We run short courses in control engineering, and students need a small machine that shows feedback at work on a table top. We want a two-wheeled self-balancing robot, and expect to build 20 a year.

1. It stands, drives and turns on its two wheels alone, on dry indoor floors and tables, in rooms up to 30 °C.
2. It fits a case pocket 110 mm long, 130 mm wide and 170 mm high, and weighs no more than 650 g.
3. It drives at 0.4 m/s or more, and catches itself from a lean of 10 degrees.
4. It runs for half an hour on a charge. The battery is changed without tools.
5. Switched off, it is let fall forward. It must come to rest no more than 55 degrees from upright, on something soft that doesn't mark a table.
6. One hand picks it up and sets it upright without touching wheels or electronics.
7. A hand switch cuts the drives even when the software hangs. A second switch selects the mode.
8. Students load software through our micro-USB leads, with the robot fully built. The plugs are moulded up to 11 mm wide and 8 mm high.
9. Three 5 V distance sensors may be added later. Their leads end in three-way plugs at 2.54 mm pitch. Leave a place to mount them and somewhere to plug them in.
10. Students burn out electronics. A failed controller, motor driver or motion sensor must be changeable without soldering.

The maker is a small workshop with several kinds of 3D printer, a mill, a lathe, a laser cutter, a sheet cutter and an electronics bench. It buys from catalogue suppliers, and can send out for circuit boards, sheet metal, machining, mouldings and castings.

---

**What balancing asks of the wheels**

1. *Torque.* I design for 570 g. Holding a 10 degree lean takes an acceleration of at most 9.81 × tan 10° = 1.73 m/s². That is 0.57 × 1.73 = 1.0 N at the floor, and on a 63 mm wheel 1.0 × 0.0315 = 0.031 N m, or 0.016 N m a wheel. Recovery needs more, so I want several times that.

2. *Speed.* 0.4 m/s on a 63 mm wheel is 0.4 / (π × 0.063) = 2.0 turns a second, about 121 rpm.

3. *Direct-drive steppers.* Small gear motors are lighter, but balancing reverses the torque constantly. One degree of gear play is 0.55 mm of dead travel at the tyre, just where the robot is upright. A stepper on the wheel's own axle has no gear play, and its steps can be counted without an encoder. The price is weight: two motors are 345 g of the 570.

4. *Motor size.* A NEMA 14 motor gives 0.18 N m with 0.8 A in both phases, or 0.18 / (0.8 × √2) = 0.16 N m/A. Set to 0.63 A it peaks at 0.1 N m, and I rate it at 0.06 N m, nearly four times the 0.016 N m that the lean takes. NEMA 17 loses on room. With the same walls and play its housing would be about 47 mm square, and its rounded corner would swing 32 mm from the axle, against a wheel radius of 31.5 mm. It would scrape the table. The 40 mm housing swings 27.2 mm.

**Two motors on one axle**

5. *Back to back.* Side by side at axle height, two 35 mm motors would need belts to a common axle, reach 35 mm fore and aft and touch the floor at about 27 degrees of lean. End to end they take 70 mm between their faces, with 2 mm between their backs. The tyres' inner faces stand 41 mm from the middle, and the width is 118 mm.

6. *A housing that parts in the middle.* A motor with its shaft is 56 mm long and must enter its end wall shaft first. In a one-piece housing 70 mm long inside, the first motor leaves only 36 mm for the second. So there are two like halves, each a trough for one motor, lined up by tongues and notches.

7. *Wheels.* Bought sponge wheels press onto the D shafts. Half the weight, 2.8 N, acts 16.5 mm from the front bearing: 46 N mm on a 5 mm shaft is 3.8 MPa.

**Heat under the electronics**

8. Each motor loses 0.63² × 6.8 = 2.7 W in its windings. I estimate 60 °C at the end of a charge, still to be tested. The housing has slots in its floor, and the lower deck a 22 × 54 mm window above the motors, which also passes their plugs. Both pieces are ASA, which keeps its stiffness at that heat better than PETG.

**Electronics between decks, battery on top**

9. Two decks stand 50 mm apart on four pillars. The carrier board is 7.6 mm above the lower deck at its top face, and its leads loop up to about 35 mm above that, so 50 mm holds them. A closed box would hide the wiring and block the hands that change modules.

10. The battery goes on top, its middle 94 mm above the axle. Beside the motors it would be hard to reach. On hook-and-loop tape it also trims the balance, though weakly: 10 mm of shift moves the centre of mass 46 × 10 / 570 = 0.8 mm.

11. Controller, two drivers and motion sensor plug into sockets on the carrier board. Leads soldered straight to the modules would mean soldering at every repair.

12. *USB.* The controller's socket faces the right rear pillar. A straight pillar's side would come within 1 mm of the plug's centre line. That pillar bows 5.5 mm aside, which leaves 5.9 mm from the centre line.

**Falling down gently**

13. A stop under the lower deck's front edge carries a 5 mm felt pad, which meets the floor at 47 degrees. With the centre of mass an estimated 25 mm above the axle, the fall releases 0.57 × 9.81 × 0.025 × (1 − cos 47°) = 0.044 J. If the felt gives 2 mm, the peak is about 2 × 0.044 / 0.002 = 44 N; I allow 50 N. Backward, the lower deck's rim lands at about 63 degrees, with no felt.

**Hands, switches and supply**

14. An arched handle spans the battery with 6.7 mm to spare above it. It is gripped from outside, between finger and thumb.

15. Two toggle switches sit in a leaning tab at the rear. The left one controls a high-side transistor on the carrier board, which cuts drives and logic without the controller. Its leads therefore carry 0.4 mA, not the motor current. With two like plugs, a swap would swap the switches' jobs, and the left one would not stop a hung robot. So the power leads end in a two-way plug at 2 mm pitch, which goes onto none of the 2.54 mm headers, and its header's 5.3 mm opening keeps out the 7.6 mm wide three-way plugs. That header has about 2.5 mm free on either side, toward the mode plug and the front driver's socket.

16. Supply is a protected 11.1 V, 0.5 Ah lithium polymer pack. At 8 W it lasts 11.1 × 0.5 / 8 = 0.69 h.

17. Motor leads run back under the board, up behind its rear edge and over to the drivers. A stopped way in each five-way driver socket prevents reversal. Supply leads pass through snug holes in the board, which take their pull. No lead crosses a moving joint.

**Making twenty a year**

- Filament printing suits 20 sets and gives posts, nut pockets and bends without extra pieces. Laser-cut decks would need separate spacers for the board.
- Housing halves: ASA, on the end wall, so that the motor screws press the layers together.
- Lower deck: ASA, flat, posts up. Upper deck: PETG, flat.
- Straight pillars: PETG, upright. Bowed pillar, handle halves and switch tab: PETG, lying so that the layers follow their curves.
- Lean stop: PETG, on its plate. Pad: cut from self-adhesive felt.
- Carrier board: two-layer FR4, soldered on the bench. Its small parts, such as the transistor, regulator and fuse, are not drawn.
- Bought: motors, wheels, modules, switches, buzzer, battery, hook-and-loop tape, connectors, M3 fasteners and brass inserts.

**Assembly and service**

1. Slide each motor into its half, screw it in, plug in its leads and join the halves.
2. Melt the inserts into pillars and posts. Screw the pillars and lean stop to the lower deck now, because the housing's ears will partly cover the pillar screws.
3. Feed the motor leads up and bolt deck to housing.
4. Fit the soldered carrier board, then modules and the motor leads' plugs.
5. Build the upper deck with handle and switches, threading the switch leads through it before their plug housings go on. Plug them in, set the driver current while the trimmers can be reached, and screw the deck to the pillars.
6. Press on the wheels, fit the battery and trim the balance.

Modules pull straight up and need 6 mm to free their pins; there is 23.8 mm between the drivers' heat sinks and the upper deck. With the battery and switches unplugged, four screws remove that deck.

**Check against the brief**

1. Two wheels, indoors at 30 °C: balancing and motor temperature to be tested. The motors have no temperature cut-out, and the robot is not sealed.
2. Size: met, 97 × 118 × 152.5 mm in a pocket of 110 × 130 × 170 mm. Mass: 570 g by estimate, to be weighed.
3. Speed: 150 rpm gives 0.49 m/s; to be tested under load. Catching 10 degrees: torque is in hand, to be tested with tuned gains. Without encoders, a lost step goes unseen.
4. Half an hour: 0.69 h calculated, to be tested. Battery change without tools: met, since it unplugs by hand, peels off its tape and slides out forward.
5. Forward rest: the pad lands at 47 degrees, within 55. The robot may rock further before settling; to be tested. Tipping over the pad's front edge takes only about 0.024 J of the 0.044 J released, so if felt and impact don't absorb the rest, the stop must reach further forward. A backward fall lands hard, which stays open until the rear rim has felt too.
6. One-hand lift: met. The handle's bar is 14 mm deep and starts 142.5 mm above the floor, over the wheels at 63 mm and the battery at 135.8 mm.
7. Switches: both are fitted, with plugs that can't be swapped; the cut-off circuit is to be tested.
8. USB with the robot built: to be tested. An 11 × 8 mm plug has only about 0.4 mm beside the pillar, and a pillar fitted 10 degrees out of line uses that up. Before release it needs a larger bow, or a key in the deck that fixes its turn.
9. Sensors: met, with three headers and two bracket holes in the upper deck. Their plugs are too wide for the deck's 7 mm lead holes, so the housings come off for threading, or the leads go round the deck's edge. A sensor plug also fits the mode switch's header. Whether the 5 V regulator feeds three sensors as well is to be worked out from their current, then tested; if it can't, the board needs a larger one.
10. Modules without soldering: met, if spares are bought with their pins soldered in. A new driver needs its current set.

design.py (build123d, millimetres) builds the pieces and their assembly, and ends with product, the parts list, where each made piece names the folder of its shop programs. Its other words: bodies: what moves as one, the first standing still; joins: how the copies of a body hold; joints: a tree, each at 0 in the pose drawn; rolls: how it runs on the floor; cables: drawn only; order: each copy with the way it comes from, and how far; show: about six seconds of the product at work; spins: how it spins; along: threaded on before the wire is fixed; yearly: how many are made in a year; spec: the ratings, loads, sizes and flows of such a product; drives: what moves each axis; balances: it walks, flies, swims or balances. Part 1 of 2:

FILE: design.py
"""Mini two-wheeled self-balancing robot: printed frame, two NEMA 14 steppers, carrier board with plug-in modules.

x points forward, y along the axle to the robot's left, z up from the floor.
"""
from itertools import count
from math import atan2, cos, radians, sin, tan, tau

from build123d import *


STANDING = (Align.CENTER, Align.CENTER, Align.MIN)
HANGING = (Align.CENTER, Align.CENTER, Align.MAX)
SIDES = (1, -1)  # left, right


def corners(x, y):
    """Front left, front right, rear left, rear right."""
    return [(x, y), (x, -y), (-x, y), (-x, -y)]


# ---- Fasteners: ISO 7045, ISO 4017, ISO 7380, ISO 10642, ISO 4032 and ISO 7089, all M3
M3 = 3
M3_PITCH = 0.5
M3_CLEAR, M3_LOOSE = 3.4, 3.7
PAN_D, PAN_H = 5.6, 2.4
BUTTON_D, BUTTON_H = 5.7, 1.65
FLANGED_D, FLANGE_D, FLANGE_T = 5.2, 6.9, 0.7  # ISO 7380-2
SUNK_D, SUNK_H = 6.72, 1.86
NUT_AF, NUT_H, HEX_HEAD_H = 5.5, 2.4, 2
NUT_TRAP = NUT_AF + 0.2  # a push fit that keeps a hexagon from turning
WASHER_D, WASHER_BORE, WASHER_T = 7, 3.2, 0.5
FRAME_SCREW_L = 16
PILLAR_SCREW_L, BOARD_SCREW_L, MOTOR_SCREW_L = 12, 6, 5
INSERT_D, INSERT_L = 4, 5  # brass heat-set inserts

# ---- Stepper motor, NEMA 14 face; z runs along the shaft from the mounting face
MOTOR_S, MOTOR_L = 35, 34
MOTOR_HOLES = corners(13, 13)
MOTOR_HOLE_DEEP = 3  # the least that a NEMA 14 motor is sold with; the screws take 2.5
PILOT_D, PILOT_H = 22, 2
SHAFT_D, SHAFT_L = 5, 22
FLAT_L, FLAT_R = 15, 2
STACK_TOP, STACK_L = -6.5, 18.5  # stator and rotor laminations
STACK_CORNER, CAP_LUG = 4, 2
ROTOR_D, AIR_GAP, ROTOR_TEETH, MAGNET_T = 19, 0.1, 50, 1.5
POLES, POLE_W, YOKE_R = 8, 3, 15
COIL_R0, COIL_R1, COIL_T, FORMER_T = 11.6, 13.8, 1.8, 0.4
BEARING_D, BEARING_W, BEARING_RING_D = 13, 4, 7.6  # size 695
BEARING_Z = (-3.5, 2 - MOTOR_L)
WAVE_T = 0.6
PH_W, PH_T, PH_PROUD, PH_PITCH = 16, 10, 6.5, 2  # JST S6B-PH socket
PH_LINE, PH_DEEP, PH_PLUG = 7.5 - MOTOR_L, 5, (13.2, 3.2, 6.8)
PH_WAYS, PH_WINDINGS = 6, (1, 4, 3, 6)  # one winding lies between ways 1 and 4, the other between 3 and 6

# ---- Wheels: stock 2.5 inch sponge wheels
TYRE_D, TYRE_W = 63, 18
AXLE_Z = TYRE_D / 2
WHEEL_Y = 41  # inner face
WHEEL_TURN = -7
HUB_D, HUB_RECESS, HUB_LIP, HUB_STEP, HUB_DISH = 34, 1.5, 2, 0.6, 1.5
HUB_POCKET_D, HUB_BOSS_D, HUB_BOSS_EDGE, HUB_RIBS, HUB_RIB_T = 19, 9.5, 0.6, 6, 1.5
HUB_BARREL_D, HUB_FLANGE_T, HUB_WEB = 22, 1.5, 2
HUB_GRIP, HUB_GRIP_L = 0.1, 3  # the bore's outer end is this much under size: about 70 N on and off

# ---- Motor housing
HOUSING_X, HOUSING_Y, HOUSING_R = 40, 78, 2.5
HOUSING_WALL, HOUSING_END, MOTOR_SCREW_SEAT = 2, 4, 1.5
FIT, LEAD_IN = 0.3, 0.4  # play of a bought part in a print, and the chamfer that guides it in
LOWER_Z = AXLE_Z + HOUSING_X / 2 - HOUSING_WALL  # the same room on all four sides of a motor
HOUSING_H = LOWER_Z - AXLE_Z + HOUSING_X / 2
MOTOR_Y = HOUSING_Y / 2 - HOUSING_END
EAR_X, EAR_W, EAR_T, EAR_R = 60, 25, 4, 9
TONGUE_X, TONGUE_W, TONGUE_L = 9, 8, 3
FLOOR_VENTS, FLOOR_VENT_PITCH, FLOOR_VENT_W, FLOOR_VENT_L, FLOOR_VENT_Y = 4, 8, 5, 24, 19
BOLTS = corners(25, 20)

# ---- Decks and pillars
DECK_D, DECK_T, DECK_EDGE, BED_CHAMFER = 89, 7, 1, 0.5
LOWER_W, LOWER_CORNER = 74, 12
PILLAR_D, PILLAR_L = 8.5, 50
PILLAR_X, PILLAR_Y = 31.5, 24.5
PILLARS = corners(PILLAR_X, PILLAR_Y)
PILLAR_HOLE_DEEP = 9.5
BOW, BOW_FROM, BOW_TO, BOW_RAMP, BOW_BEND = 5.5, 7, 37, 8, 9
BOW_TURN = 70  # from straight back toward the right wheel
BOW_SECTION, BOW_EDGE = 8, 2.5
LOWER_TOP = LOWER_Z + DECK_T
UPPER_Z = LOWER_TOP + PILLAR_L
UPPER_TOP = UPPER_Z + DECK_T
POST_D, POST_H, POST_BLEND = 8.4, 6, 1.2
POSTS = corners(21, 33)
OPENING_X, OPENING, OPENING_R = 35, 12, 3
VENT_AT, VENT_D = (19.5, 6.5), 10
WINDOW = (22, 54, 4)  # over both motors, for their plugs and their warm air
LEAD_HOLES, LEAD_HOLE_D = corners(23, 25), 7
BRACKET_X, BRACKET_Y = 38, 10  # holes for the lean stop, and above them for a rangefinder bracket

# ---- Handle
HANDLE_H, HANDLE_SPAN, HANDLE_DEEP, HANDLE_BAR, HANDLE_LEAN = 39, 74, 14, 10, 15.5
HANDLE_OUTER_R, HANDLE_INNER_R, HANDLE_EDGE = 11, 3, 3.5
FOOT_L, FOOT_T, FOOT_BLEND = 30, 3.5, 5
HANDLE_SCREWS = corners(11, 32)

# ---- Switch tab and its sub-miniature toggle switches (M5 bush)
TAB_X, TAB_W, TAB_T, TAB_KNEE, TAB_LEAN, TAB_SLANT = -39.5, 28, 3, 9, 30, 15.5
TAB_BEND, TAB_CORNER, TAB_EDGE, TAB_FOOT_L, TAB_FOOT_T = 12, 6, 0.8, 12.5, 3.4
TAB_SEAT = 2.4  # floor of the channels that keep the hexagon heads from turning
TAB_SCREWS = corners(31.5, 10)[2:]
SWITCH_Y, SWITCH_UP = 7.5, 9
BUSH_D, BUSH_L, BUSH_HOLE = 5, 5.6, 5.3
SWITCH_L, SWITCH_W, SWITCH_H, SWITCH_TAG = 8.2, 5.2, 7, 3
SWITCH_PIVOT, SWITCH_LEVER, SWITCH_THROW = 4.4, 11, 24

# ---- Lean stop; its origin is on the lower deck's underside, between its screws
STOP_PLATE, STOP_PLATE_T, STOP_PLATE_X = (11, 28), 2.4, -0.5
STOP_DISC_AT, STOP_DISC_D, STOP_DISC_T, STOP_TILT = (2, 0, -12.5), 19.5, 2, 45
STOP_WAIST_AT, STOP_WAIST = (-0.8, 0, -7), (11.5, 8.5)
FELT_D, FELT_T = 16, 5
FELT_SEAT = 1  # a recess takes the shear of a landing

# ---- Battery, its plugs and its pad
BATTERY_L, BATTERY_W, BATTERY_H, BATTERY_NOSE = 52, 30, 16.5, 33.5
SLEEVE_FROM, SLEEVE_L, SLEEVE_CROWN = 6, 22, 1.5
WRAP_T, WRAP_R, CELLS, CELL_L, GUARD_T = 0.3, 1.2, 3, 48, 1.6
CELL_W, CELL_T = BATTERY_W - 4 * WRAP_T, (BATTERY_H - 2 * WRAP_T) / CELLS
PAD_L, PAD_W, PAD_T, PAD_X = 40, 23, 2, 8
BATTERY_Z = UPPER_TOP + 2 * PAD_T
JST_BEARING, JST_LEAN, JST_Z = 147, 12, UPPER_Z - 13  # the JST RCY pair hangs against the upper deck's rim
JST_W, JST_T, JST_L, JST_PLUG_OUT = 7.5, 4.2, 18, 5
BALANCE_Y, BALANCE_UP, BALANCE_LEAN, BALANCE_LEAD, BALANCE_PITCH, BALANCE_PLUG = -8, 9.5, 35, 4, 2.5, (4, 11, 6)

# ---- Carrier board and what is plugged into it; pins stand on the 2.54 mm header pitch
BOARD_X, BOARD_Y, BOARD_T, BOARD_R, BOARD_HOLE = 50, 74, 1.6, 4, M3_LOOSE
BOARD_Z = LOWER_TOP + POST_H
BOARD_TOP = BOARD_Z + BOARD_T
PITCH, PIN, PIN_HOLE, PIN_OUT, PIN_TAIL = 2.54, 0.64, 1, 6, 3
SOCKET_W, SOCKET_H, BAR_H = 2.5, 8.5, 2.5
CONTACT_GRIP = 0.04  # a contact or plug seat is this much under what it takes
MODULE_T = 1.6
MODULE_Z = BOARD_TOP + SOCKET_H + BAR_H
# A strip is (x, y, ways), along x; a module's strips are measured from the middle of its pins.
CONTROLLER_AT, CONTROLLER_SIZE, CONTROLLER_SHIFT = (-4, -19.3), (33, 18), -1.3
CONTROLLER_STRIPS = [(0, -3 * PITCH, 12), (0, 3 * PITCH, 12)]  # Pro Micro, USB end to the rear: the TX row, then the RAW row
USB_X, USB_SIZE, USB_MOUTH = -18.5, (5.2, 7.5, 2.5), (3.5, 6.9, 1.85)  # USB Micro-B
DRIVER_AT, DRIVER_SIZE = [(10.5, 19), (-10.5, 19)], (20.3, 15.2)
DRIVER_STRIPS = [(0, 2.5 * PITCH, 8), (0, -2.5 * PITCH, 8)]
SINK, SINK_H, SINK_FINS, CHIP_H = 9, 5, 5, 1
IMU_AT, IMU_SIZE, IMU_SHIFT = (0, -7.6), (21, 15.6), 6.5
IMU_STRIPS = [(0, 0, 8)]
MOTOR_WAYS, MOTOR_KEY = 5, 3  # the fourth way is stopped, so that a motor's plug goes in one way round only
MOTOR_STRIPS = [(x - 1, 29, MOTOR_WAYS) for x, y in DRIVER_AT]
HEADER_X = 21.4 - PITCH
SENSOR_STRIPS = [(HEADER_X, y, 3) for y in (-13.5, -9.7, -5.9)]
MODE_STRIP = (HEADER_X, 0.7, 3)
# The power switch has a two-way JST PH header, which mates with no plug at 2.54 mm pitch
POWER_AT, POWER_SIZE, POWER_SEAT = (HEADER_X, 6.7), (5.9, 4.5, 6), 1
POWER_PLUG_SIZE = (PH_PLUG[0] - (PH_WAYS - 2) * PH_PITCH, *PH_PLUG[1:])
PH_PIN, PH_PIN_HOLE, PH_PIN_OUT = 0.5, 0.8, 3.5
POWER_PINS = [(POWER_AT[0] + side * PH_PITCH / 2, POWER_AT[1]) for side in SIDES]
PLUG_H, MOTOR_SLEEVE_H = 14, 11
# The battery's leads go down through snug holes, which take their pull, and come up into their pads from below
SUPPLY_X, RELIEF_Y, RELIEF_HOLE, SUPPLY_Y, SUPPLY_HOLE = (0.8, -2.8), 30, 1.8, 18.8, 1.2
SUPPLY_RELIEFS, SUPPLY_PADS = ([(x, y) for x in SUPPLY_X] for y in (RELIEF_Y, SUPPLY_Y))
BUZZER_AT, BUZZER_D, BUZZER_H, BUZZER_PITCH = (18, -23), 12, 9.5, 7.6


def shifted(at, strips):
    return [(at[0] + x, at[1] + y, ways) for x, y, ways in strips]


def pins_of(*strips, key=None):
    """The pins of each strip, from its front end to its rear end; a keyed strip has none in the way numbered key."""
    return [(x + ((ways - 1) / 2 - k) * PITCH, y) for x, y, ways in strips for k in range(ways) if k != key]


MODULE_STRIPS = [*shifted(CONTROLLER_AT, CONTROLLER_STRIPS), *(s for at in DRIVER_AT for s in shifted(at, DRIVER_STRIPS)), *shifted(IMU_AT, IMU_STRIPS)]
HEADER_STRIPS = [MODE_STRIP] + SENSOR_STRIPS
HEADER_PINS = [pins_of(strip) for strip in HEADER_STRIPS]
BUZZER_PINS = [(BUZZER_AT[0], BUZZER_AT[1] + side * BUZZER_PITCH / 2) for side in SIDES]
TAB_FACE = Plane((0, 0, TAB_KNEE), x_dir=(0, -1, 0), z_dir=(-cos(radians(TAB_LEAN)), 0, sin(radians(TAB_LEAN))))  # the leaning rear face
STOP_FACE = Plane(STOP_DISC_AT, x_dir=(cos(radians(STOP_TILT)), 0, sin(radians(STOP_TILT))), z_dir=(sin(radians(STOP_TILT)), 0, -cos(radians(STOP_TILT))))


# ======== Printed frame

def make_motor_housing_half():
    """The left half, an open trough for one motor; the right one is the same piece turned round. Origin on the seam, in the middle of the rim."""
    # The housing parts in the middle, since the motors fill it and must slide in along their shafts
    axle, end = AXLE_Z - LOWER_Z, HOUSING_Y / 2
    from_seam = (Align.CENTER, Align.MIN, Align.MAX)
    with BuildPart() as housing:
        Box(HOUSING_X, end, HOUSING_H, align=from_seam)
        fillet([e for e in housing.edges() if e.center().Y > 1 and e.center().Z < -1], HOUSING_R)
        with BuildSketch() as ears:
            with Locations((0, end - EAR_W / 2)):
                Rectangle(EAR_X, EAR_W)
            fillet(ears.vertices().group_by(Axis.Y)[-1], EAR_R)
            fillet(ears.vertices().group_by(Axis.Y)[0], EAR_R / 2)
            with Locations(*BOLTS[::2]):
                Circle(M3_LOOSE / 2, mode=Mode.SUBTRACT)
        extrude(amount=-EAR_T)
        Box(HOUSING_X - 2 * HOUSING_WALL, MOTOR_Y, HOUSING_H - HOUSING_WALL, align=from_seam, mode=Mode.SUBTRACT)
        # A tongue in each floor lies in the other's notch and lines the halves up
        with BuildSketch(Plane.XY.offset(-HOUSING_H)) as tongue:
            with Locations((TONGUE_X, -TONGUE_L / 2)):
                Rectangle(TONGUE_W, TONGUE_L)
            chamfer(tongue.vertices().group_by(Axis.Y)[0], 2 * LEAD_IN)
        extrude(amount=HOUSING_WALL)
        with BuildSketch(Plane.XY.offset(-HOUSING_H)):
            with Locations((-TONGUE_X, 0)):
                Rectangle(TONGUE_W + FIT, 2 * (TONGUE_L + FIT))
            with Locations((0, FLOOR_VENT_Y)):  # cooling slots under the motor
                with GridLocations(FLOOR_VENT_PITCH, 0, FLOOR_VENTS, 1):
                    SlotOverall(FLOOR_VENT_L, FLOOR_VENT_W, rotation=90)
        extrude(amount=HOUSING_WALL, mode=Mode.SUBTRACT)
        # NEMA 14 seat: the motor slides in from the seam. Its screws' flanges bear flat, with 9 MPa at 0.15 N m
        with Locations(Plane((0, MOTOR_Y, axle), x_dir=(1, 0, 0), z_dir=(0, -1, 0))):
            CounterSinkHole((PILOT_D + FIT) / 2, (PILOT_D + FIT) / 2 + LEAD_IN, HOUSING_END + 1, 90)
        with Locations(Plane((0, end, axle), x_dir=(1, 0, 0), z_dir=(0, 1, 0))):
            with Locations(*MOTOR_HOLES):
                CounterBoreHole(M3_CLEAR / 2, FLANGE_D / 2 + FIT, MOTOR_SCREW_SEAT, HOUSING_END + 1)
    return housing.part


def make_lower_deck():
    with BuildPart() as post:
        r = POST_D / 2
        with BuildSketch(Plane.XZ):
            with BuildLine():
                Polyline((r, DECK_T + POST_BLEND), (r, DECK_T + POST_H), (0, DECK_T + POST_H), (0, DECK_T / 2), (r + POST_BLEND, DECK_T / 2), (r + POST_BLEND, DECK_T))
                RadiusArc((r + POST_BLEND, DECK_T), (r, DECK_T + POST_BLEND), POST_BLEND)
            make_face()
        revolve()
    with BuildPart() as deck:
        with BuildSketch() as outline:
            Circle(DECK_D / 2)
            Rectangle(2 * DECK_D, LOWER_W, mode=Mode.INTERSECT)
            fillet([v for v in outline.vertices() if abs(v.Y) > 1], LOWER_CORNER)
            with Locations((OPENING_X, 0), (-OPENING_X, 0)):
                RectangleRounded(OPENING, OPENING, OPENING_R, mode=Mode.SUBTRACT)
            with Locations(VENT_AT):
                Circle(VENT_D / 2, mode=Mode.SUBTRACT)
            RectangleRounded(*WINDOW, mode=Mode.SUBTRACT)
        extrude(amount=DECK_T)
        fillet(deck.edges().group_by(Axis.Z)[-1], DECK_EDGE)
        chamfer(deck.faces().sort_by(Axis.Z)[0].outer_wire().edges(), BED_CHAMFER)
        with Locations(*POSTS):
            add(post.part)
        extrude(outline.sketch, amount=DECK_T + POST_H, mode=Mode.INTERSECT)
        with Locations(*[(x, y, DECK_T + POST_H) for x, y in POSTS]):
            CounterSinkHole(INSERT_D / 2, INSERT_D / 2 + LEAD_IN, INSERT_L + 1, 90)
        with Locations(*BOLTS, *corners(BRACKET_X, BRACKET_Y)[:2]):
            Hole(M3_CLEAR / 2)
        with BuildSketch(Plane.XY.offset(DECK_T)):  # the housing's nuts lie flush in hexagon pockets
            with Locations(*BOLTS):
                RegularPolygon(NUT_TRAP / 2, 6, major_radius=False, rotation=30)
        extrude(amount=-NUT_H, mode=Mode.SUBTRACT)
        with Locations(*[Location((x, y, 0), (180, 0, 0)) for x, y in PILLARS]):
            CounterSinkHole(M3_CLEAR / 2, SUNK_D / 2, DECK_T, 90)
    return deck.part


def make_upper_deck():
    with BuildPart() as deck:
        Cylinder(DECK_D / 2, DECK_T, align=STANDING)
        with Locations(*LEAD_HOLES):
            Hole(LEAD_HOLE_D / 2)
        fillet(deck.edges().group_by(Axis.Z)[-1], DECK_EDGE)
        chamfer(deck.edges().group_by(Axis.Z)[0], BED_CHAMFER)
        with Locations(*PILLARS, *HANDLE_SCREWS, *TAB_SCREWS, *corners(BRACKET_X, BRACKET_Y)[:2]):
            Hole(M3_CLEAR / 2)
    return deck.part


def pillar_holes():
    """The seat for an insert in each end of a pillar, and room for the screw's tip."""
    with BuildPart() as holes:
        with Locations(Location(), Location((0, 0, PILLAR_L), (180, 0, 0))):
            Cone(INSERT_D / 2 + LEAD_IN, INSERT_D / 2, LEAD_IN, align=STANDING)
            Cylinder(INSERT_D / 2, INSERT_L + 1, align=STANDING)
            Cylinder(M3_CLEAR / 2, PILLAR_HOLE_DEEP, align=STANDING)
    return holes.part


def make_pillar():
    with BuildPart() as pillar:
        Cylinder(PILLAR_D / 2, PILLAR_L, align=STANDING)
        chamfer(pillar.edges().filter_by(GeomType.CIRCLE), BED_CHAMFER)
        add(pillar_holes(), mode=Mode.SUBTRACT)
    return pillar.part


def make_bowed_pillar():
    """Bows out of the way of a USB plug in the controller."""
    line = [(0, 0), (0, BOW_FROM), (-BOW, BOW_FROM + BOW_RAMP), (-BOW, BOW_TO - BOW_RAMP), (0, BOW_TO), (0, PILLAR_L)]
    with BuildPart() as pillar:
        with BuildLine(Plane.XZ) as path:
            FilletPolyline(*line, radius=BOW_BEND)
        with BuildSketch():
            RectangleRounded(BOW_SECTION, BOW_SECTION, BOW_EDGE)
        sweep(path=path.line)
        add(pillar_holes(), mode=Mode.SUBTRACT)
    return pillar.part


def make_handle_half():
    """The front half of the handle; the rear one is the same piece turned round. The seam lies in x = 0."""
    slope = tan(radians(HANDLE_LEAN))
    outer, inner = HANDLE_SPAN / 2, HANDLE_SPAN / 2 - HANDLE_BAR

    def arch(y, top, radius):
        crown = y - (top - FOOT_T) * slope
        with BuildSketch() as shape:
            Polygon((-y, FOOT_T), (y, FOOT_T), (crown, top), (-crown, top), align=None)
            fillet(shape.vertices().group_by(Axis.Y)[-1], radius)
        return shape.sketch

    with BuildPart() as foot:  # a slot that blends into the leaning leg
        for length, rise in ((FOOT_L - 4, 0), (HANDLE_DEEP + 3.5, 0.3 * FOOT_BLEND), (HANDLE_DEEP - 0.2, FOOT_BLEND)):
            with BuildSketch(Plane((0, HANDLE_SCREWS[0][1] - rise * slope, FOOT_T + rise))):
                RectangleRounded(length, HANDLE_BAR - 0.2, HANDLE_EDGE + (1 - rise / FOOT_BLEND))
        loft()
        with BuildSketch():
            with Locations((0, HANDLE_SCREWS[0][1])):
                SlotOverall(FOOT_L, HANDLE_BAR + 0.4)
        extrude(amount=FOOT_T)
    with BuildPart() as handle:
        with BuildSketch(Plane.YZ):
            add(arch(outer, HANDLE_H, HANDLE_OUTER_R))
            add(arch(inner, HANDLE_H - HANDLE_BAR, HANDLE_INNER_R), mode=Mode.SUBTRACT)
        extrude(amount=HANDLE_DEEP / 2)
        fillet([e for e in handle.edges().group_by(Axis.X)[-1] if e.center().Z > FOOT_T + 1], HANDLE_EDGE)
        add(foot.part)
        add(foot.part.mirror(Plane.XZ))
        split(bisect_by=Plane.YZ)
        with Locations(*[(x, y, FOOT_T) for x, y in HANDLE_SCREWS[:2]]):
            Cylinder(WASHER_D / 2 + FIT, FOOT_BLEND + 1, align=STANDING, mode=Mode.SUBTRACT)
            Hole(M3_CLEAR / 2, FOOT_T)
    return handle.part


def make_switch_tab():
    """Origin on the deck, under the rear face."""
    lean = radians(TAB_LEAN)
    knee = TAB_KNEE - TAB_T * tan(lean / 2)
    top = (TAB_SLANT * sin(lean), TAB_KNEE + TAB_SLANT * cos(lean))
    slots = [(x - TAB_X + TAB_FOOT_L / 2, y) for x, y in TAB_SCREWS]  # the screws slide in from the front, since the tab leans over them
    with BuildPart() as tab:
        with BuildSketch(Plane.XZ) as side:
            Polygon((0, 0), (TAB_T, 0), (TAB_T, knee), (top[0] + TAB_T * cos(lean), top[1] - TAB_T * sin(lean)), top, (0, TAB_KNEE), align=None)
            fillet(side.vertices().sort_by_distance((0, TAB_KNEE))[0], TAB_BEND)
            fillet(side.vertices().sort_by_distance((TAB_T, knee))[0], TAB_BEND - TAB_T)
        extrude(amount=TAB_W / 2, both=True)
        fillet([e for e in tab.edges() if abs(e.length - TAB_T) < 0.01 and e.center().Z > TAB_KNEE], TAB_CORNER)
        rim = [e for e in tab.edges() if e.center().Z > 1 and abs(e.length - TAB_T) > 0.01 and e.length < TAB_W - 1]
        fillet(rim, TAB_EDGE)
        with BuildSketch():
            with Locations((TAB_T / 2, 0)):
                Rectangle(TAB_FOOT_L - TAB_T / 2, TAB_W, align=(Align.MIN, Align.CENTER))
            with Locations(*slots):
                SlotCenterToCenter(TAB_FOOT_L, M3_CLEAR, mode=Mode.SUBTRACT)
        extrude(amount=TAB_FOOT_T)
        with BuildSketch(Plane.XY.offset(TAB_FOOT_T)):
            with Locations(*slots):
                RectangleRounded(TAB_FOOT_L + WASHER_D, NUT_TRAP, 1)
        extrude(amount=TAB_SEAT - TAB_FOOT_T, mode=Mode.SUBTRACT)
        with Locations(TAB_FACE):
            with Locations((SWITCH_Y, SWITCH_UP), (-SWITCH_Y, SWITCH_UP)):
                Hole(BUSH_HOLE / 2, TAB_T)
    return tab.part


def make_lean_stop():
    waist = Plane(STOP_WAIST_AT, x_dir=(cos(radians(STOP_TILT / 2)), 0, sin(radians(STOP_TILT / 2))), z_dir=(-sin(radians(STOP_TILT / 2)), 0, cos(radians(STOP_TILT / 2))))
    with BuildPart() as stop:
        with BuildSketch(Plane((STOP_PLATE_X, 0, -STOP_PLATE_T))):
            RectangleRounded(STOP_PLATE[0] - 0.2, 2 * BRACKET_Y - WASHER_D, 1)
        with BuildSketch(waist):
            RectangleRounded(*STOP_WAIST, 1.5)
        with BuildSketch(Plane(STOP_FACE.origin, x_dir=STOP_FACE.x_dir, z_dir=-STOP_FACE.z_dir)):
            RectangleRounded(STOP_DISC_D - 0.6, STOP_DISC_D - 0.6, STOP_DISC_D / 2 - 0.6)
        loft()
        with BuildSketch(STOP_FACE):
            Circle(STOP_DISC_D / 2)
        extrude(amount=STOP_DISC_T)
        with Locations(STOP_FACE.offset(STOP_DISC_T)):
            Hole(FELT_D / 2, FELT_SEAT)
        with BuildSketch():
            with Locations((STOP_PLATE_X, 0)):
                RectangleRounded(*STOP_PLATE, 4)
            with Locations((0, BRACKET_Y), (0, -BRACKET_Y)):
                Circle(M3_CLEAR / 2, mode=Mode.SUBTRACT)
        extrude(amount=-STOP_PLATE_T)
    return stop.part


def make_felt_pad():
    with BuildPart() as pad:
        Cylinder(FELT_D / 2, FELT_T, align=STANDING)
    return pad.part


# ======== Carrier board

def make_carrier_board():
    with BuildPart() as board:
        with BuildSketch():
            RectangleRounded(BOARD_X, BOARD_Y, BOARD_R)
            with Locations(*POSTS):
                Circle(BOARD_HOLE / 2, mode=Mode.SUBTRACT)
            with Locations(*pins_of(*MODULE_STRIPS), *pins_of(*MOTOR_STRIPS, key=MOTOR_KEY), *sum(HEADER_PINS, []), *BUZZER_PINS):
                Circle(PIN_HOLE / 2, mode=Mode.SUBTRACT)
            with Locations(*POWER_PINS):
                Circle(PH_PIN_HOLE / 2, mode=Mode.SUBTRACT)
            with Locations(*SUPPLY_PADS):
                Circle(SUPPLY_HOLE / 2, mode=Mode.SUBTRACT)
            with Locations(*SUPPLY_RELIEFS):
                Circle(RELIEF_HOLE / 2, mode=Mode.SUBTRACT)
        extrude(amount=BOARD_T)
    return board.part


# ======== Bought: wheel; z runs outward from the tyre's inner face

def tyre_seat():
    """The hub's barrel between its two conical flanges, as (radius, z)."""
    rim, barrel = HUB_D / 2, HUB_BARREL_D / 2
    half = [(rim, HUB_RECESS), (rim, HUB_RECESS + HUB_FLANGE_T), (barrel, HUB_RECESS + HUB_FLANGE_T + HUB_DISH)]
    return half + [(r, TYRE_W - z) for r, z in half[::-1]]


def make_tyre():
    seat, widest = tyre_seat(), (TYRE_D - TYRE_W) / 2
    with BuildPart() as tyre:
        with BuildSketch(Plane.XZ):
            with BuildLine():
                Polyline(*seat)
                TangentArc((widest, TYRE_W), seat[-1], tangent=(-1, 0))
                ThreePointArc((widest, TYRE_W), (TYRE_D / 2, TYRE_W / 2), (widest, 0))
                TangentArc((widest, 0), seat[0], tangent=(-1, 0))
            make_face()
        revolve()
    return tyre.part


def make_wheel_hub():
    """Dished and ribbed on both sides. Its D bore drives on the shaft's flat, and stops against the flat's end."""
    lip, ring, boss = HUB_D / 2 - HUB_LIP, HUB_POCKET_D / 2, HUB_BOSS_D / 2
    dish = [(boss, HUB_RECESS + HUB_DISH), (ring, HUB_RECESS + HUB_DISH), (lip - HUB_STEP, HUB_RECESS + HUB_STEP), (lip, HUB_RECESS)]
    face = MOTOR_Y + SHAFT_L - WHEEL_Y
    with BuildPart() as hub:
        with BuildSketch(Plane.XZ) as section:
            Polygon((0, 0), (boss, 0), *dish, *tyre_seat(), *[(r, TYRE_W - z) for r, z in dish[::-1]], (boss, face), (0, face), align=None)
            fillet(section.vertices().sort_by_distance((boss, face))[0], HUB_BOSS_EDGE)
        revolve()
        with BuildSketch(Plane.XY.offset((TYRE_W + HUB_WEB) / 2)):
            Circle(ring)
            Circle(boss, mode=Mode.SUBTRACT)
            with PolarLocations(ring / 2, HUB_RIBS):
                Rectangle(ring + 1, HUB_RIB_T, mode=Mode.SUBTRACT)
        pockets = extrude(amount=TYRE_W / 2, mode=Mode.SUBTRACT)
        mirror(pockets, Plane.XY.offset(TYRE_W / 2), mode=Mode.SUBTRACT)
        with Locations(Rot(180, 0, 0)):
            CounterSinkHole(SHAFT_D / 2, SHAFT_D / 2 + LEAD_IN, face - FLAT_L, 90)
        for bore, length in ((SHAFT_D, face - HUB_GRIP_L), (SHAFT_D - HUB_GRIP, face)):
            with BuildSketch():
                Circle(bore / 2)
                with Locations((FLAT_R, 0)):
                    Rectangle(SHAFT_D, SHAFT_D, align=(Align.MIN, Align.CENTER), mode=Mode.SUBTRACT)
            extrude(amount=length, mode=Mode.SUBTRACT)
    return hub.part


# ======== Bought: stepper motor; its socket points along +y. The housing hides it

def stack_outline():
    with BuildSketch() as outline:
        Rectangle(MOTOR_S, MOTOR_S)
        chamfer(outline.vertices(), STACK_CORNER)
    return outline.sketch


def motor_cap(outer, inner):
    """An end cap from its outer face to the stack, with corner lugs, room for the coils and a bearing boss."""
    way = 1 if inner > outer else -1
    with BuildPart() as cap:
        with BuildSketch(Plane.XY.offset(outer)):
            RectangleRounded(MOTOR_S, MOTOR_S, 2)
            with Locations(*MOTOR_HOLES):
                Circle(M3 / 2, mode=Mode.SUBTRACT)
        extrude(amount=inner - outer + way * CAP_LUG)
        with BuildSketch(Plane.XY.offset(inner)):
            add(stack_outline())
        extrude(amount=way * CAP_LUG, mode=Mode.SUBTRACT)
        with BuildSketch(Plane.XY.offset(inner)):
            Circle(YOKE_R + 0.2)
        extrude(amount=-way * 2, mode=Mode.SUBTRACT)
        with BuildSketch(Plane.XY.offset(inner)):
            Circle(YOKE_R + 0.2)
            Circle(BEARING_D / 2 + 1.7, mode=Mode.SUBTRACT)
        extrude(amount=-way * 3, mode=Mode.SUBTRACT)
    return cap.part


def make_motor_front_cap():
    seat = BEARING_Z[0] + BEARING_W
    with BuildPart() as cap:
        add(motor_cap(0, STACK_TOP))
        Cylinder(PILOT_D / 2, PILOT_H, align=STANDING)
        with Locations((0, 0, seat)):
            Cylinder(BEARING_D / 2, MOTOR_L, align=HANGING, mode=Mode.SUBTRACT)
        Hole(BEARING_RING_D / 2 + 0.7)
    return cap.part


def make_motor_rear_cap():
    with BuildPart() as cap:
        add(motor_cap(-MOTOR_L, STACK_TOP - STACK_L))
        with Locations((0, 0, BEARING_Z[1] - WAVE_T)):
            Cylinder(BEARING_D / 2, MOTOR_L, align=STANDING, mode=Mode.SUBTRACT)
        with Locations(*[(x, y, -MOTOR_L) for x, y in MOTOR_HOLES]):
            Cylinder(PAN_D / 2 + 0.2, PAN_H, align=STANDING, mode=Mode.SUBTRACT)
    return cap.part


def make_motor_stator():
    bore = ROTOR_D / 2 + AIR_GAP
    with BuildPart() as stator:
        with BuildSketch(Plane.XY.offset(STACK_TOP)):
            add(stack_outline())
            Circle(YOKE_R, mode=Mode.SUBTRACT)
            Circle(bore + 1.3)
            with PolarLocations(bore, POLES, 180 / POLES):
                Rectangle(4, 1.8, mode=Mode.SUBTRACT)  # gaps between the pole shoes
            with PolarLocations((bore + YOKE_R) / 2, POLES):
                Rectangle(YOKE_R - bore + 1, POLE_W)
            Circle(bore, mode=Mode.SUBTRACT)
            with PolarLocations(0, POLES):
                with PolarLocations(bore, 4, -1.5 * 360 / ROTOR_TEETH, 4 * 360 / ROTOR_TEETH):
                    Rectangle(1, 0.6, mode=Mode.SUBTRACT)  # five teeth on each shoe
            with Locations(*MOTOR_HOLES):
                Circle(M3 / 2, mode=Mode.SUBTRACT)
        extrude(amount=-STACK_L)
    return stator.part


def round_poles(start, end, inner, outer):
    """A sleeve round each pole from radius start to end, between two distances from the iron."""
    with BuildPart() as sleeve:
        with BuildSketch(Plane((start, 0, STACK_TOP - STACK_L / 2), x_dir=(0, 1, 0), z_dir=(1, 0, 0))):
            RectangleRounded(POLE_W + 2 * outer, STACK_L + 2 * outer, 0.9 * outer)
            Rectangle(POLE_W + 2 * inner, STACK_L + 2 * inner, mode=Mode.SUBTRACT)
        extrude(amount=end - start)
    with BuildPart() as sleeves:
        with PolarLocations(0, POLES):
            add(sleeve.part)
    return sleeves.part


def make_motor_coils():
    return round_poles(COIL_R0, COIL_R1, FORMER_T, FORMER_T + COIL_T)


def make_motor_coil_former():
    with BuildPart() as former:
        add(round_poles(COIL_R0 - FORMER_T, COIL_R1 + FORMER_T, 0, FORMER_T + COIL_T))
        add(make_motor_coils(), mode=Mode.SUBTRACT)
    return former.part


def make_motor_shaft():
    with BuildPart() as shaft:
        with Locations((0, 0, BEARING_Z[1])):
            Cylinder(SHAFT_D / 2 - 0.005, SHAFT_L - BEARING_Z[1], align=STANDING)
        chamfer(shaft.edges().group_by(Axis.Z)[-1], 0.3)
        with Locations((0, 0, BEARING_Z[0])):
            Cylinder(SHAFT_D / 2 + 0.75, BEARING_Z[0] - BEARING_Z[1] - BEARING_W, align=HANGING)
        with Locations((FLAT_R, 0, SHAFT_L)):
            Box(SHAFT_D, SHAFT_D, FLAT_L, align=(Align.MIN, Align.CENTER, Align.MAX), mode=Mode.SUBTRACT)
    return shaft.part


def make_motor_rotor():
    """Two toothed stacks, half a tooth apart."""
    length = (STACK_L - MAGNET_T) / 2
    with BuildPart() as rotor:
        for top, turn in ((STACK_TOP, 0), (STACK_TOP - STACK_L + length, 180 / ROTOR_TEETH)):
            with BuildSketch(Plane.XY.offset(top)):
                Circle(ROTOR_D / 2)
                with PolarLocations(ROTOR_D / 2, ROTOR_TEETH, turn):
                    Rectangle(1, 0.6, mode=Mode.SUBTRACT)
                Circle(SHAFT_D / 2 + 0.75, mode=Mode.SUBTRACT)
            extrude(amount=-length)
    return rotor.part


def ring(outside, bore, z, height):
    with BuildPart() as part:
        with BuildSketch(Plane.XY.offset(z)):
            Circle(outside / 2)
            Circle(bore / 2, mode=Mode.SUBTRACT)
        extrude(amount=height)
    return part.part


def make_motor_magnet():
    return ring(ROTOR_D - 2, SHAFT_D + 1.5, STACK_TOP - (STACK_L + MAGNET_T) / 2, MAGNET_T)


def make_motor_bearing_inner_ring():
    return ring(BEARING_RING_D, SHAFT_D, 0, BEARING_W)


def make_motor_bearing_outer_ring():
    return ring(BEARING_D, BEARING_RING_D + 0.1, 0, BEARING_W)


def make_motor_wave_washer():
    return ring(BEARING_D - 0.4, BEARING_D - 3.5, BEARING_Z[1] - WAVE_T, WAVE_T)


def make_motor_tie_screws():
    with BuildPart() as screws:
        with Locations(*[Location((x, y, PAN_H - MOTOR_L), (180, 0, 0)) for x, y in MOTOR_HOLES]):
            add(pan_screw(MOTOR_L - PAN_H - MOTOR_HOLE_DEEP))
    return screws.part


def make_motor_socket():
    with BuildPart() as socket:
        with Locations((0, MOTOR_S / 2, PH_T - MOTOR_L)):
            Box(PH_W, PH_PROUD, PH_T - 3.5, align=(Align.CENTER, Align.MIN, Align.MAX))
            Box(PH_W, PH_PROUD - 2.5, PH_T, align=(Align.CENTER, Align.MIN, Align.MAX))
        with Locations((0, MOTOR_S / 2 + PH_PROUD, PH_LINE)):
            Box(PH_PLUG[0] - CONTACT_GRIP, PH_DEEP, PH_PLUG[1] - CONTACT_GRIP, align=(Align.CENTER, Align.MAX, Align.CENTER), mode=Mode.SUBTRACT)
            Box(4, PH_DEEP, PH_T, align=(Align.CENTER, Align.MAX, Align.MIN), mode=Mode.SUBTRACT)  # keyway
    return socket.part


def make_motor_plug():
    """JST PHR-6, standing on its mating face, with its key toward +y."""
    with BuildPart() as plug:
        Box(*PH_PLUG, align=STANDING)
        Box(3.6, PH_PLUG[1] / 2 + 0.7, PH_PLUG[2], align=(Align.CENTER, Align.MIN, Align.MIN))
        with Locations((0, 0, PH_PLUG[2])):
            with GridLocations(PH_PITCH, 0, PH_WAYS, 1):
                Box(1.4, 1.6, 2, align=HANGING, mode=Mode.SUBTRACT)
    return plug.part


# ======== Bought: sockets, headers, plugs and modules

def pin_row(strips, z0, z1, size=PIN, key=None):
    with BuildPart() as pins:
        with Locations(*[(x, y, z0) for x, y in pins_of(*strips, key=key)]):
            Box(size, size, z1 - z0, align=STANDING)
    return pins.part


def header_bars(strips, z):
    with BuildPart() as bars:
        with BuildSketch(Plane.XY.offset(z)):
            for x, y, ways in strips:
                with Locations((x, y)):
                    Rectangle(ways * PITCH, SOCKET_W)
                with Locations(*[(x + (k - ways / 2) * PITCH, y + side * SOCKET_W / 2) for k in range(1, ways) for side in SIDES]):
                    Rectangle(0.6, 0.6, rotation=45, mode=Mode.SUBTRACT)  # where the strip snaps
            with Locations(*pins_of(*strips)):
                Rectangle(PIN - CONTACT_GRIP, PIN - CONTACT_GRIP, mode=Mode.SUBTRACT)
        extrude(amount=BAR_H)
    return bars.part


def make_socket(ways, key=None):
    with BuildPart() as socket:
        Box(ways * PITCH, SOCKET_W, SOCKET_H, align=STANDING)
        add(pin_row([(0, 0, ways)], 0, SOCKET_H, 1.2, key), mode=Mode.SUBTRACT)
    return socket.part


def make_socket_contacts(ways, key=None):
    strip = [(0, 0, ways)]
    with BuildPart() as contacts:
        add(pin_row(strip, 0, SOCKET_H - 1, 1.2, key))
        add(pin_row(strip, SOCKET_H - PIN_OUT - 0.5, SOCKET_H, PIN - CONTACT_GRIP, key), mode=Mode.SUBTRACT)
        add(pin_row(strip, -PIN_TAIL, 0, key=key))
    return contacts.part


def make_header():
    return header_bars([(0, 0, 3)], 0)


def make_header_pin():
    return pin_row([(0, 0, 1)], -PIN_TAIL, BAR_H + PIN_OUT)


def make_switch_plug():
    """A three-way crimp housing with leads in its outer ways, drawn in one with its contacts."""
    strip = [(0, 0, 3)]
    with BuildPart() as plug:
        Box(3 * PITCH, SOCKET_W, PLUG_H, align=STANDING)
        add(pin_row(strip, 0, PIN_OUT + 0.5, PIN - CONTACT_GRIP), mode=Mode.SUBTRACT)
        add(pin_row(strip, PLUG_H - 2, PLUG_H, 1.7), mode=Mode.SUBTRACT)
        with Locations(*[(x, SOCKET_W / 2, PLUG_H / 2 - 2) for x, y in pins_of(*strip)]):
            Box(1.5, 0.8, 3, mode=Mode.SUBTRACT)  # latch windows
    return plug.part


def make_power_header():
    """JST B2B-PH, with its keyway toward +y."""
    with BuildPart() as header:
        Box(*POWER_SIZE, align=STANDING)
        with Locations((0, 0, POWER_SIZE[2])):
            Box(POWER_PLUG_SIZE[0] + 0.1, POWER_PLUG_SIZE[1] + 0.1, POWER_SIZE[2] - POWER_SEAT, align=HANGING, mode=Mode.SUBTRACT)
            Box(2.4, POWER_SIZE[1], POWER_SIZE[2] - POWER_SEAT, align=(Align.CENTER, Align.MIN, Align.MAX), mode=Mode.SUBTRACT)
        add(make_power_header_pins(), mode=Mode.SUBTRACT)
    return header.part


def make_power_header_pins():
    with BuildPart() as pins:
        with Locations((0, 0, -PIN_TAIL)):
            with GridLocations(PH_PITCH, 0, 2, 1):
                Box(PH_PIN, PH_PIN, PIN_TAIL + POWER_SEAT + PH_PIN_OUT, align=STANDING)
    return pins.part


def make_power_plug():
    """JST PHR-2, standing on its mating face, with its key toward +y."""
    with BuildPart() as plug:
        Box(*POWER_PLUG_SIZE, align=STANDING)
        Box(2, POWER_PLUG_SIZE[1] / 2 + 0.6, POWER_PLUG_SIZE[2], align=(Align.CENTER, Align.MIN, Align.MIN))
        with GridLocations(PH_PITCH, 0, 2, 1):
            Box(PH_PIN - CONTACT_GRIP, PH_PIN - CONTACT_GRIP, PH_PIN_OUT + 0.5, align=STANDING, mode=Mode.SUBTRACT)
        with Locations((0, 0, POWER_PLUG_SIZE[2])):
            with GridLocations(PH_PITCH, 0, 2, 1):
                Box(1.6, 1.6, 2, align=HANGING, mode=Mode.SUBTRACT)
    return plug.part


def make_driver_plug():
    """Four pins in a five-way bar, each with its lead under a shrink sleeve."""
    strip = [(0, 0, MOTOR_WAYS)]
    with BuildPart() as plug:
        add(header_bars(strip, 0))
        with Locations(*[(x, y, BAR_H) for x, y in pins_of(*strip, key=MOTOR_KEY)]):
            Cone(1.2, 0.9, MOTOR_SLEEVE_H, align=STANDING)
        add(make_driver_plug_pins(), mode=Mode.SUBTRACT)
    return plug.part


def make_driver_plug_pins():
    return pin_row([(0, 0, MOTOR_WAYS)], -PIN_OUT, BAR_H + MOTOR_SLEEVE_H - 0.5, key=MOTOR_KEY)


def module_pins(strips):
    return pin_row(strips, -BAR_H - PIN_OUT, PIN_TAIL)


def module_board(size, centre, strips, holes=()):
    with BuildPart() as board:
        with BuildSketch():
            with Locations(centre):
                RectangleRounded(*size, 0.8)
            with Locations(*pins_of(*strips)):
                Rectangle(PIN, PIN, mode=Mode.SUBTRACT)
            for at in holes:
                with Locations(at):
                    Circle(M3 / 2, mode=Mode.SUBTRACT)
        extrude(amount=MODULE_T)
    return board.part


def components(*parts):
    """Parts on top of a module, each (x, y, turn, length, width, height), as blocks."""
    with BuildPart() as group:
        for x, y, turn, *size in parts:
            with Locations(Location((x, y, MODULE_T), (0, 0, turn))):
                Box(*size, align=STANDING)
    return group.part


def make_controller():
    return module_board(CONTROLLER_SIZE, (CONTROLLER_SHIFT, 0), CONTROLLER_STRIPS)


def make_controller_chips():
    return components((2, 1, 45, 7, 7, 1.2), (-8.5, 0, 0, 1.6, 2.9, 1.1), *[(x, y, 0, 0.8, 1.6, 0.5) for x in (-5, 8.5) for y in (-4.5, 4.5)])


def make_controller_capacitors():
    return components(*[(-8.5, side * 4.2, 0, 3.2, 1.6, 1.7) for side in SIDES])


def make_controller_crystal():
    return components((11, 0, 0, 2.5, 6, 1.1))


def make_controller_lamp():
    return components((-12, -5.3, 0, 1.6, 0.8, 0.7))


def make_controller_usb_socket():
    """Its mouth is to the rear, for loading the firmware and tuning it."""
    mouth = Plane((USB_X, 0, MODULE_T + USB_SIZE[2] / 2), x_dir=(0, 1, 0), z_dir=(1, 0, 0))
    with BuildPart() as socket:
        with BuildSketch(mouth):
            RectangleRounded(*USB_SIZE[1:], 0.8)
        extrude(amount=USB_SIZE[0])
        with BuildSketch(mouth):
            RectangleRounded(*USB_MOUTH[1:], 0.5)
            with Locations((0, 0.3)):
                Rectangle(5, 0.6, mode=Mode.SUBTRACT)  # the tongue
        extrude(amount=USB_MOUTH[0], mode=Mode.SUBTRACT)
    return socket.part


def make_driver():
    return module_board(DRIVER_SIZE, (0, 0), DRIVER_STRIPS)


def make_driver_chips():
    return components((0, 0, 0, 5, 5, CHIP_H), *[(x, y, 0, 1.6, 0.8, 0.6) for x, y in ((-7.5, -3), (-7.5, 0), (-7.5, 3), (7.5, -3.5), (7.5, -1.5))])


def make_driver_trimmer():
    with BuildPart() as trimmer:
        with Locations((7.5, 2.5, MODULE_T)):
            Cylinder(1.6, 1.3, align=STANDING)
        with Locations((7.5, 2.5, MODULE_T + 1.3)):
            Box(2, 0.5, 1, mode=Mode.SUBTRACT)
    return trimmer.part


def make_heat_sink():
    fin = 0.8
    with BuildPart() as sink:
        with Locations((0, 0, MODULE_T + CHIP_H)):
            Box(SINK, SINK, 1.2, align=STANDING)
            with GridLocations(0, (SINK - fin) / (SINK_FINS - 1), 1, SINK_FINS):
                Box(SINK, fin, SINK_H, align=STANDING)
    return sink.part


def make_imu():
    return module_board(IMU_SIZE, (0, IMU_SHIFT), IMU_STRIPS, [(side * 7.8, IMU_SHIFT + 5.2) for side in SIDES])


def make_imu_chips():
    return components((0, IMU_SHIFT, 0, 4, 4, 0.9), (-7.5, IMU_SHIFT - 1.5, 0, 1.6, 2.9, 1.1), *[(x, IMU_SHIFT - 1, 0, 0.8, 1.6, 0.6) for x in (-4.5, 4, 5.8)])


def make_imu_capacitor():
    return components((0, IMU_SHIFT + 4.8, 0, 3.2, 1.6, 1.6))


def make_buzzer():
    with BuildPart() as buzzer:
        Cylinder(BUZZER_D / 2, BUZZER_H, align=STANDING)
        chamfer(buzzer.edges().group_by(Axis.Z)[-1], 0.3)
        with Locations((0, 0, BUZZER_H)):
            Hole(1, 2)
    return buzzer.part


def make_buzzer_pins():
    with BuildPart() as pins:
        with GridLocations(0, BUZZER_PITCH, 1, 2):
            Cylinder(0.4, PIN_TAIL, align=HANGING)
    return pins.part


def make_buzzer_seal():
    """The wash seal with its pull tab, which is left on."""
    with BuildPart() as seal:
        with BuildSketch(Plane.XY.offset(BUZZER_H)):
            Circle(BUZZER_D / 2 - 0.3)
            with Locations((-BUZZER_D / 2 + 1.2, 1.5)):
                Circle(2)
        extrude(amount=0.2)
    return seal.part


# ======== Bought: toggle switch; the case's top is z = 0, the lever swings along y

def make_switch_bush():
    with BuildPart() as bush:
        Box(SWITCH_W, SWITCH_L, 0.6, align=HANGING)
        with Locations(*[(side * (SWITCH_W / 2 - 0.15), 0, 0) for side in SIDES]):
            Box(0.3, SWITCH_L - 1.6, SWITCH_H / 2, align=HANGING)  # the cover's side flaps
        Cylinder(BUSH_D / 2, BUSH_L, align=STANDING)
        with Locations((0, 0, SWITCH_PIVOT - 2)):
            Cylinder(1.85, BUSH_L, align=STANDING, mode=Mode.SUBTRACT)
    return bush.part


def make_switch_case():
    with BuildPart() as case:
        with Locations((0, 0, -0.6)):
            Box(SWITCH_W - 0.6, SWITCH_L, SWITCH_H - 0.6, align=HANGING)
        chamfer(case.edges().group_by(Axis.Z)[0], 0.4)
    return case.part


def make_switch_tags():
    with BuildPart() as tags:
        with Locations(*[(0, k * PITCH, -SWITCH_H) for k in (-1, 0, 1)]):
            Box(1.6, 0.6, SWITCH_TAG, align=HANGING)
    return tags.part


def make_switch_lever():
    with BuildPart() as lever:
        with Locations(Location((0, 0, SWITCH_PIVOT), (SWITCH_THROW / 2, 0, 0))):
            Sphere(1.8)
            Cone(0.8, 1.1, SWITCH_LEVER, align=STANDING)
        fillet(lever.edges().filter_by(GeomType.CIRCLE).sort_by(Axis.Z)[-1], 0.5)
    return lever.part


def make_switch_nut():
    with BuildPart() as nut:
        with BuildSketch():
            RegularPolygon(3.5, 6, major_radius=False)
            Circle(BUSH_D / 2, mode=Mode.SUBTRACT)
        extrude(amount=1.5)
    return nut.part


# ======== Bought: battery; origin under the middle of its nose

BALANCE_AXIS = Location((-BATTERY_L, BALANCE_Y, BALANCE_UP), (0, -BALANCE_LEAN, 0))


def make_balance_leads():
    """From the cells' tabs into the middle of the plug."""
    with BuildPart() as leads:
        with Locations(BALANCE_AXIS * Pos(0, 0, BALANCE_LEAD + BALANCE_PLUG[2] / 2)):
            with GridLocations(0, BALANCE_PITCH, 1, 4):
                Cylinder(0.6, 2 * BALANCE_LEAD + BALANCE_PLUG[2] / 2, align=HANGING)
    return leads.part


def make_battery_wrap():
    from_nose = (Align.MAX, Align.CENTER, Align.MIN)
    with BuildPart() as room:
        with Locations((-WRAP_T, 0, WRAP_T)):
            Box(BATTERY_L - 2 * WRAP_T, CELL_W, CELLS * CELL_T, align=from_nose)
        fillet(room.edges(), WRAP_R - WRAP_T)
    with BuildPart() as wrap:
        Box(BATTERY_L, CELL_W + 2 * WRAP_T, BATTERY_H, align=from_nose)
        fillet(wrap.edges(), WRAP_R)
        with BuildSketch(Plane.YZ.offset(-SLEEVE_FROM)) as sleeve:  # the wrap rises over the leads that run along the top
            with BuildLine():
                Polyline((-BATTERY_W / 2, BATTERY_H + WRAP_T), (-BATTERY_W / 2, 1.5), (BATTERY_W / 2, 1.5), (BATTERY_W / 2, BATTERY_H + WRAP_T))
                SagittaArc((-BATTERY_W / 2, BATTERY_H + WRAP_T), (BATTERY_W / 2, BATTERY_H + WRAP_T), SLEEVE_CROWN)
            make_face()
            fillet(sleeve.vertices().group_by(Axis.Y)[-1], 1.5)
        extrude(amount=-SLEEVE_L)
        add(room.part, mode=Mode.SUBTRACT)
        add(make_balance_leads(), mode=Mode.SUBTRACT)
    return wrap.part


def make_battery_cells():
    """The stack of pouch cells."""
    with BuildPart() as cell:
        Box(CELL_L, CELL_W, CELL_T, align=(Align.MAX, Align.CENTER, Align.MIN))
        fillet(cell.edges(), WRAP_R)
    with BuildPart() as stack:
        with Locations(*[(-WRAP_T, 0, WRAP_T + k * CELL_T) for k in range(CELLS)]):
            add(cell.part)
    return stack.part


def make_protection_board():
    """Stands across the cells' tabs."""
    with BuildPart() as board:
        with Locations((-WRAP_T - CELL_L, 0, BATTERY_H / 2)):
            Box(GUARD_T, CELL_W - 2, BATTERY_H - 3, align=(Align.MAX, Align.CENTER, Align.CENTER))
        add(make_balance_leads(), mode=Mode.SUBTRACT)
    return board.part


def make_balance_plug():
    """JST XH, four ways."""
    with BuildPart() as plug:
        with Locations(BALANCE_AXIS * Pos(0, 0, BALANCE_LEAD)):
            Box(*BALANCE_PLUG, align=STANDING)
        with Locations(BALANCE_AXIS * Pos(0, 0, BALANCE_LEAD + BALANCE_PLUG[2])):
            with GridLocations(0, BALANCE_PITCH, 1, 4):
                Box(1, 1, BALANCE_PLUG[2] / 3, align=HANGING, mode=Mode.SUBTRACT)
        add(make_balance_leads(), mode=Mode.SUBTRACT)
    return plug.part


def make_tape():
    """One side of the hook-and-loop pad."""
    with BuildPart() as tape:
        with BuildSketch():
            RectangleRounded(PAD_L, PAD_W, 1.5)
        extrude(amount=PAD_T)
    return tape.part


def make_battery_plug():
    """JST RCY, in its socket; the contacts of both are left out."""
    with BuildPart() as plug:
        with Locations((0, 0, JST_L / 2)):
            Box(JST_W - 1.2, JST_T - 1.2, JST_L / 2 + JST_PLUG_OUT, align=STANDING)
        with Locations((0, 0, JST_L + JST_PLUG_OUT)):
            Box(JST_W - 0.4, JST_T - 0.4, 0.8, align=HANGING)
            with GridLocations(PITCH, 0, 2, 1):
                Box(2, 2, 2, align=HANGING, mode=Mode.SUBTRACT)
    return plug.part


def make_battery_socket():
    with BuildPart() as socket:
        Box(JST_W, JST_T, JST_L, align=STANDING)
        chamfer(socket.edges().filter_by(Axis.Z).group_by(Axis.Y)[-1], 0.4)
        add(make_battery_plug(), mode=Mode.SUBTRACT)
        with GridLocations(PITCH, 0, 2, 1):
            Box(2, 2, 2, align=STANDING, mode=Mode.SUBTRACT)
    return socket.part


# ======== Bought: fasteners

def shank(length):
    with BuildPart() as part:
        Cylinder(M3 / 2, length, align=HANGING)
        chamfer(part.edges().group_by(Axis.Z)[0], 0.35)
    return part.part


def hex_socket(af, top, depth):
    with BuildPart() as socket:
        with BuildSketch(Plane.XY.offset(top)):
            RegularPolygon(af / 2, 6, major_radius=False)
        extrude(amount=-depth)
    return socket.part

def pan_screw(length):
    with BuildPart() as screw:
        Cylinder(PAN_D / 2, PAN_H, align=STANDING)
        fillet(screw.edges().group_by(Axis.Z)[-1], 1.1)
        with BuildSketch(Plane.XY.offset(PAN_H)):
            Rectangle(3, 0.7)
            Rectangle(0.7, 3)
        extrude(amount=-1.4, mode=Mode.SUBTRACT)
        add(shank(length))
    return screw.part


def button_screw(length, head_d, rim_d, rim_t):
    with BuildPart() as screw:
        with BuildSketch(Plane.XZ):
            with BuildLine():
                Polyline((1.3, BUTTON_H), (0, BUTTON_H), (0, 0), (head_d / 2, 0), (head_d / 2, rim_t))
                RadiusArc((head_d / 2, rim_t), (1.3, BUTTON_H), -3)
            make_face()
        revolve()
        Cylinder(rim_d / 2, rim_t, align=STANDING)
        add(hex_socket(2, BUTTON_H, 1.1), mode=Mode.SUBTRACT)
        add(shank(length))
    return screw.part


def make_board_screw():
    return button_screw(BOARD_SCREW_L, BUTTON_D, BUTTON_D, 0.3)


def make_motor_screw():
    return button_screw(MOTOR_SCREW_L, FLANGED_D, FLANGE_D, FLANGE_T)


def sunk_screw(length):
    with BuildPart() as screw:
        Cone(M3 / 2, SUNK_D / 2, SUNK_H, align=HANGING)
        add(shank(length))
        add(hex_socket(2, 0, 1.2), mode=Mode.SUBTRACT)
    return screw.part


def hexagon(height, bore):
    """Chamfered at 30 degrees on both faces."""
    flat = NUT_AF / 2
    with BuildPart() as part:
        add(hex_socket(NUT_AF, height, height))
        with BuildSketch(Plane.XZ):
            Polygon((bore / 2, 0), (flat, 0), (flat + 1, 0.6), (flat + 1, height - 0.6), (flat, height), (bore / 2, height), align=None)
        revolve(mode=Mode.INTERSECT)
    return part.part


def make_nut():
    return hexagon(NUT_H, M3)


def make_tab_screw():
    with BuildPart() as screw:
        add(hexagon(HEX_HEAD_H, 0))
        add(shank(FRAME_SCREW_L))
    return screw.part


def make_insert():
    return ring(INSERT_D, M3, -INSERT_L, INSERT_L)


def make_washer():
    return ring(WASHER_D, WASHER_BORE, 0, WASHER_T)


# ======== Places

def on_axle(side, y):
    """z points out along the axle on that side, y up."""
    return Location(Plane((0, side * y, AXLE_Z), x_dir=(-side, 0, 0), z_dir=(0, side, 0)))


def at_height(points, z, turn=(0, 0, 0)):
    return [Location((p[0], p[1], z), turn) for p in points]


UPSIDE_DOWN = (180, 0, 0)
MOTORS = [on_axle(side, MOTOR_Y) for side in SIDES]
ROTORS = [place * Rot(0, 0, WHEEL_TURN) for place in MOTORS]
WHEELS = [on_axle(side, WHEEL_Y) * Rot(0, 0, WHEEL_TURN) for side in SIDES]
MOTOR_PLUG = Location((0, MOTOR_S / 2 + PH_PROUD - PH_DEEP, PH_LINE), (-90, 0, 0)) * Rot(0, 0, 180)
STOP = Pos(BRACKET_X, 0, LOWER_Z)
STOP_SCREWS = corners(BRACKET_X, BRACKET_Y)[:2]
TAB = Pos(TAB_X, 0, UPPER_TOP)
SWITCHES = [TAB * Location(TAB_FACE) * Pos(-side * SWITCH_Y, SWITCH_UP, -TAB_T) for side in SIDES]  # power, mode
BATTERY = Pos(BATTERY_NOSE, 0, BATTERY_Z)
JST = Rot(0, 0, JST_BEARING) * Location((DECK_D / 2 + JST_W / 2, 0, JST_Z), (JST_LEAN, 0, 0))
CONTROLLER, IMU = at_height([CONTROLLER_AT, IMU_AT], MODULE_Z)
DRIVERS = at_height(DRIVER_AT, MODULE_Z)
SOCKET_PLACES = {ways: at_height([s for s in MODULE_STRIPS + MOTOR_STRIPS if s[2] == ways], BOARD_TOP) for ways in (12, 8, MOTOR_WAYS)}
MODE_PLUG = Pos(*MODE_STRIP[:2], BOARD_TOP + BAR_H)
POWER_HEADER = Pos(*POWER_AT, BOARD_TOP)
POWER_PLUG = Pos(*POWER_AT, BOARD_TOP + POWER_SEAT)
BUZZER = Pos(*BUZZER_AT, BOARD_TOP)

# ======== Leads

THIN_LEAD, SUPPLY_LEAD = 1.1, 1.7  # 26 and 22 AWG
LEAD_STEP = 2.5
LEAD_DIP = 1.4  # where one thin lead passes under another


def centre_line(polygon):
    """(point, direction) along the widest arcs that fit into the polygon's corners."""
    p = [Vector(corner) for corner in polygon]
    room = [(b - a).length / (1 if k in (0, len(p) - 2) else 2) for k, (a, b) in enumerate(zip(p, p[1:]))]
    edges, here = [], p[0]
    for a, b, c, before, after in zip(p, p[1:], p[2:], room, room[1:]):
        into, out = (b - a).normalized() * min(before, after), (c - b).normalized() * min(before, after)
        if (b - into - here).length > 0.01:
            edges.append(Edge.make_line(here, b - into))
        here = b + out
        edges.append(Edge.make_tangent_arc(b - into, into, here))
    if (p[-1] - here).length > 0.01:
        edges.append(Edge.make_line(here, p[-1]))
    line = Wire(edges)
    steps = round(line.length / LEAD_STEP)
    return [(line.position_at(k / steps), line.tangent_at(k / steps)) for k in range(steps + 1)]


def lead(d, colour, line):
    return {"d": d, "finish": f"{colour} plastic", "through": [["frame", list(point), list(way)] for point, way in line]}
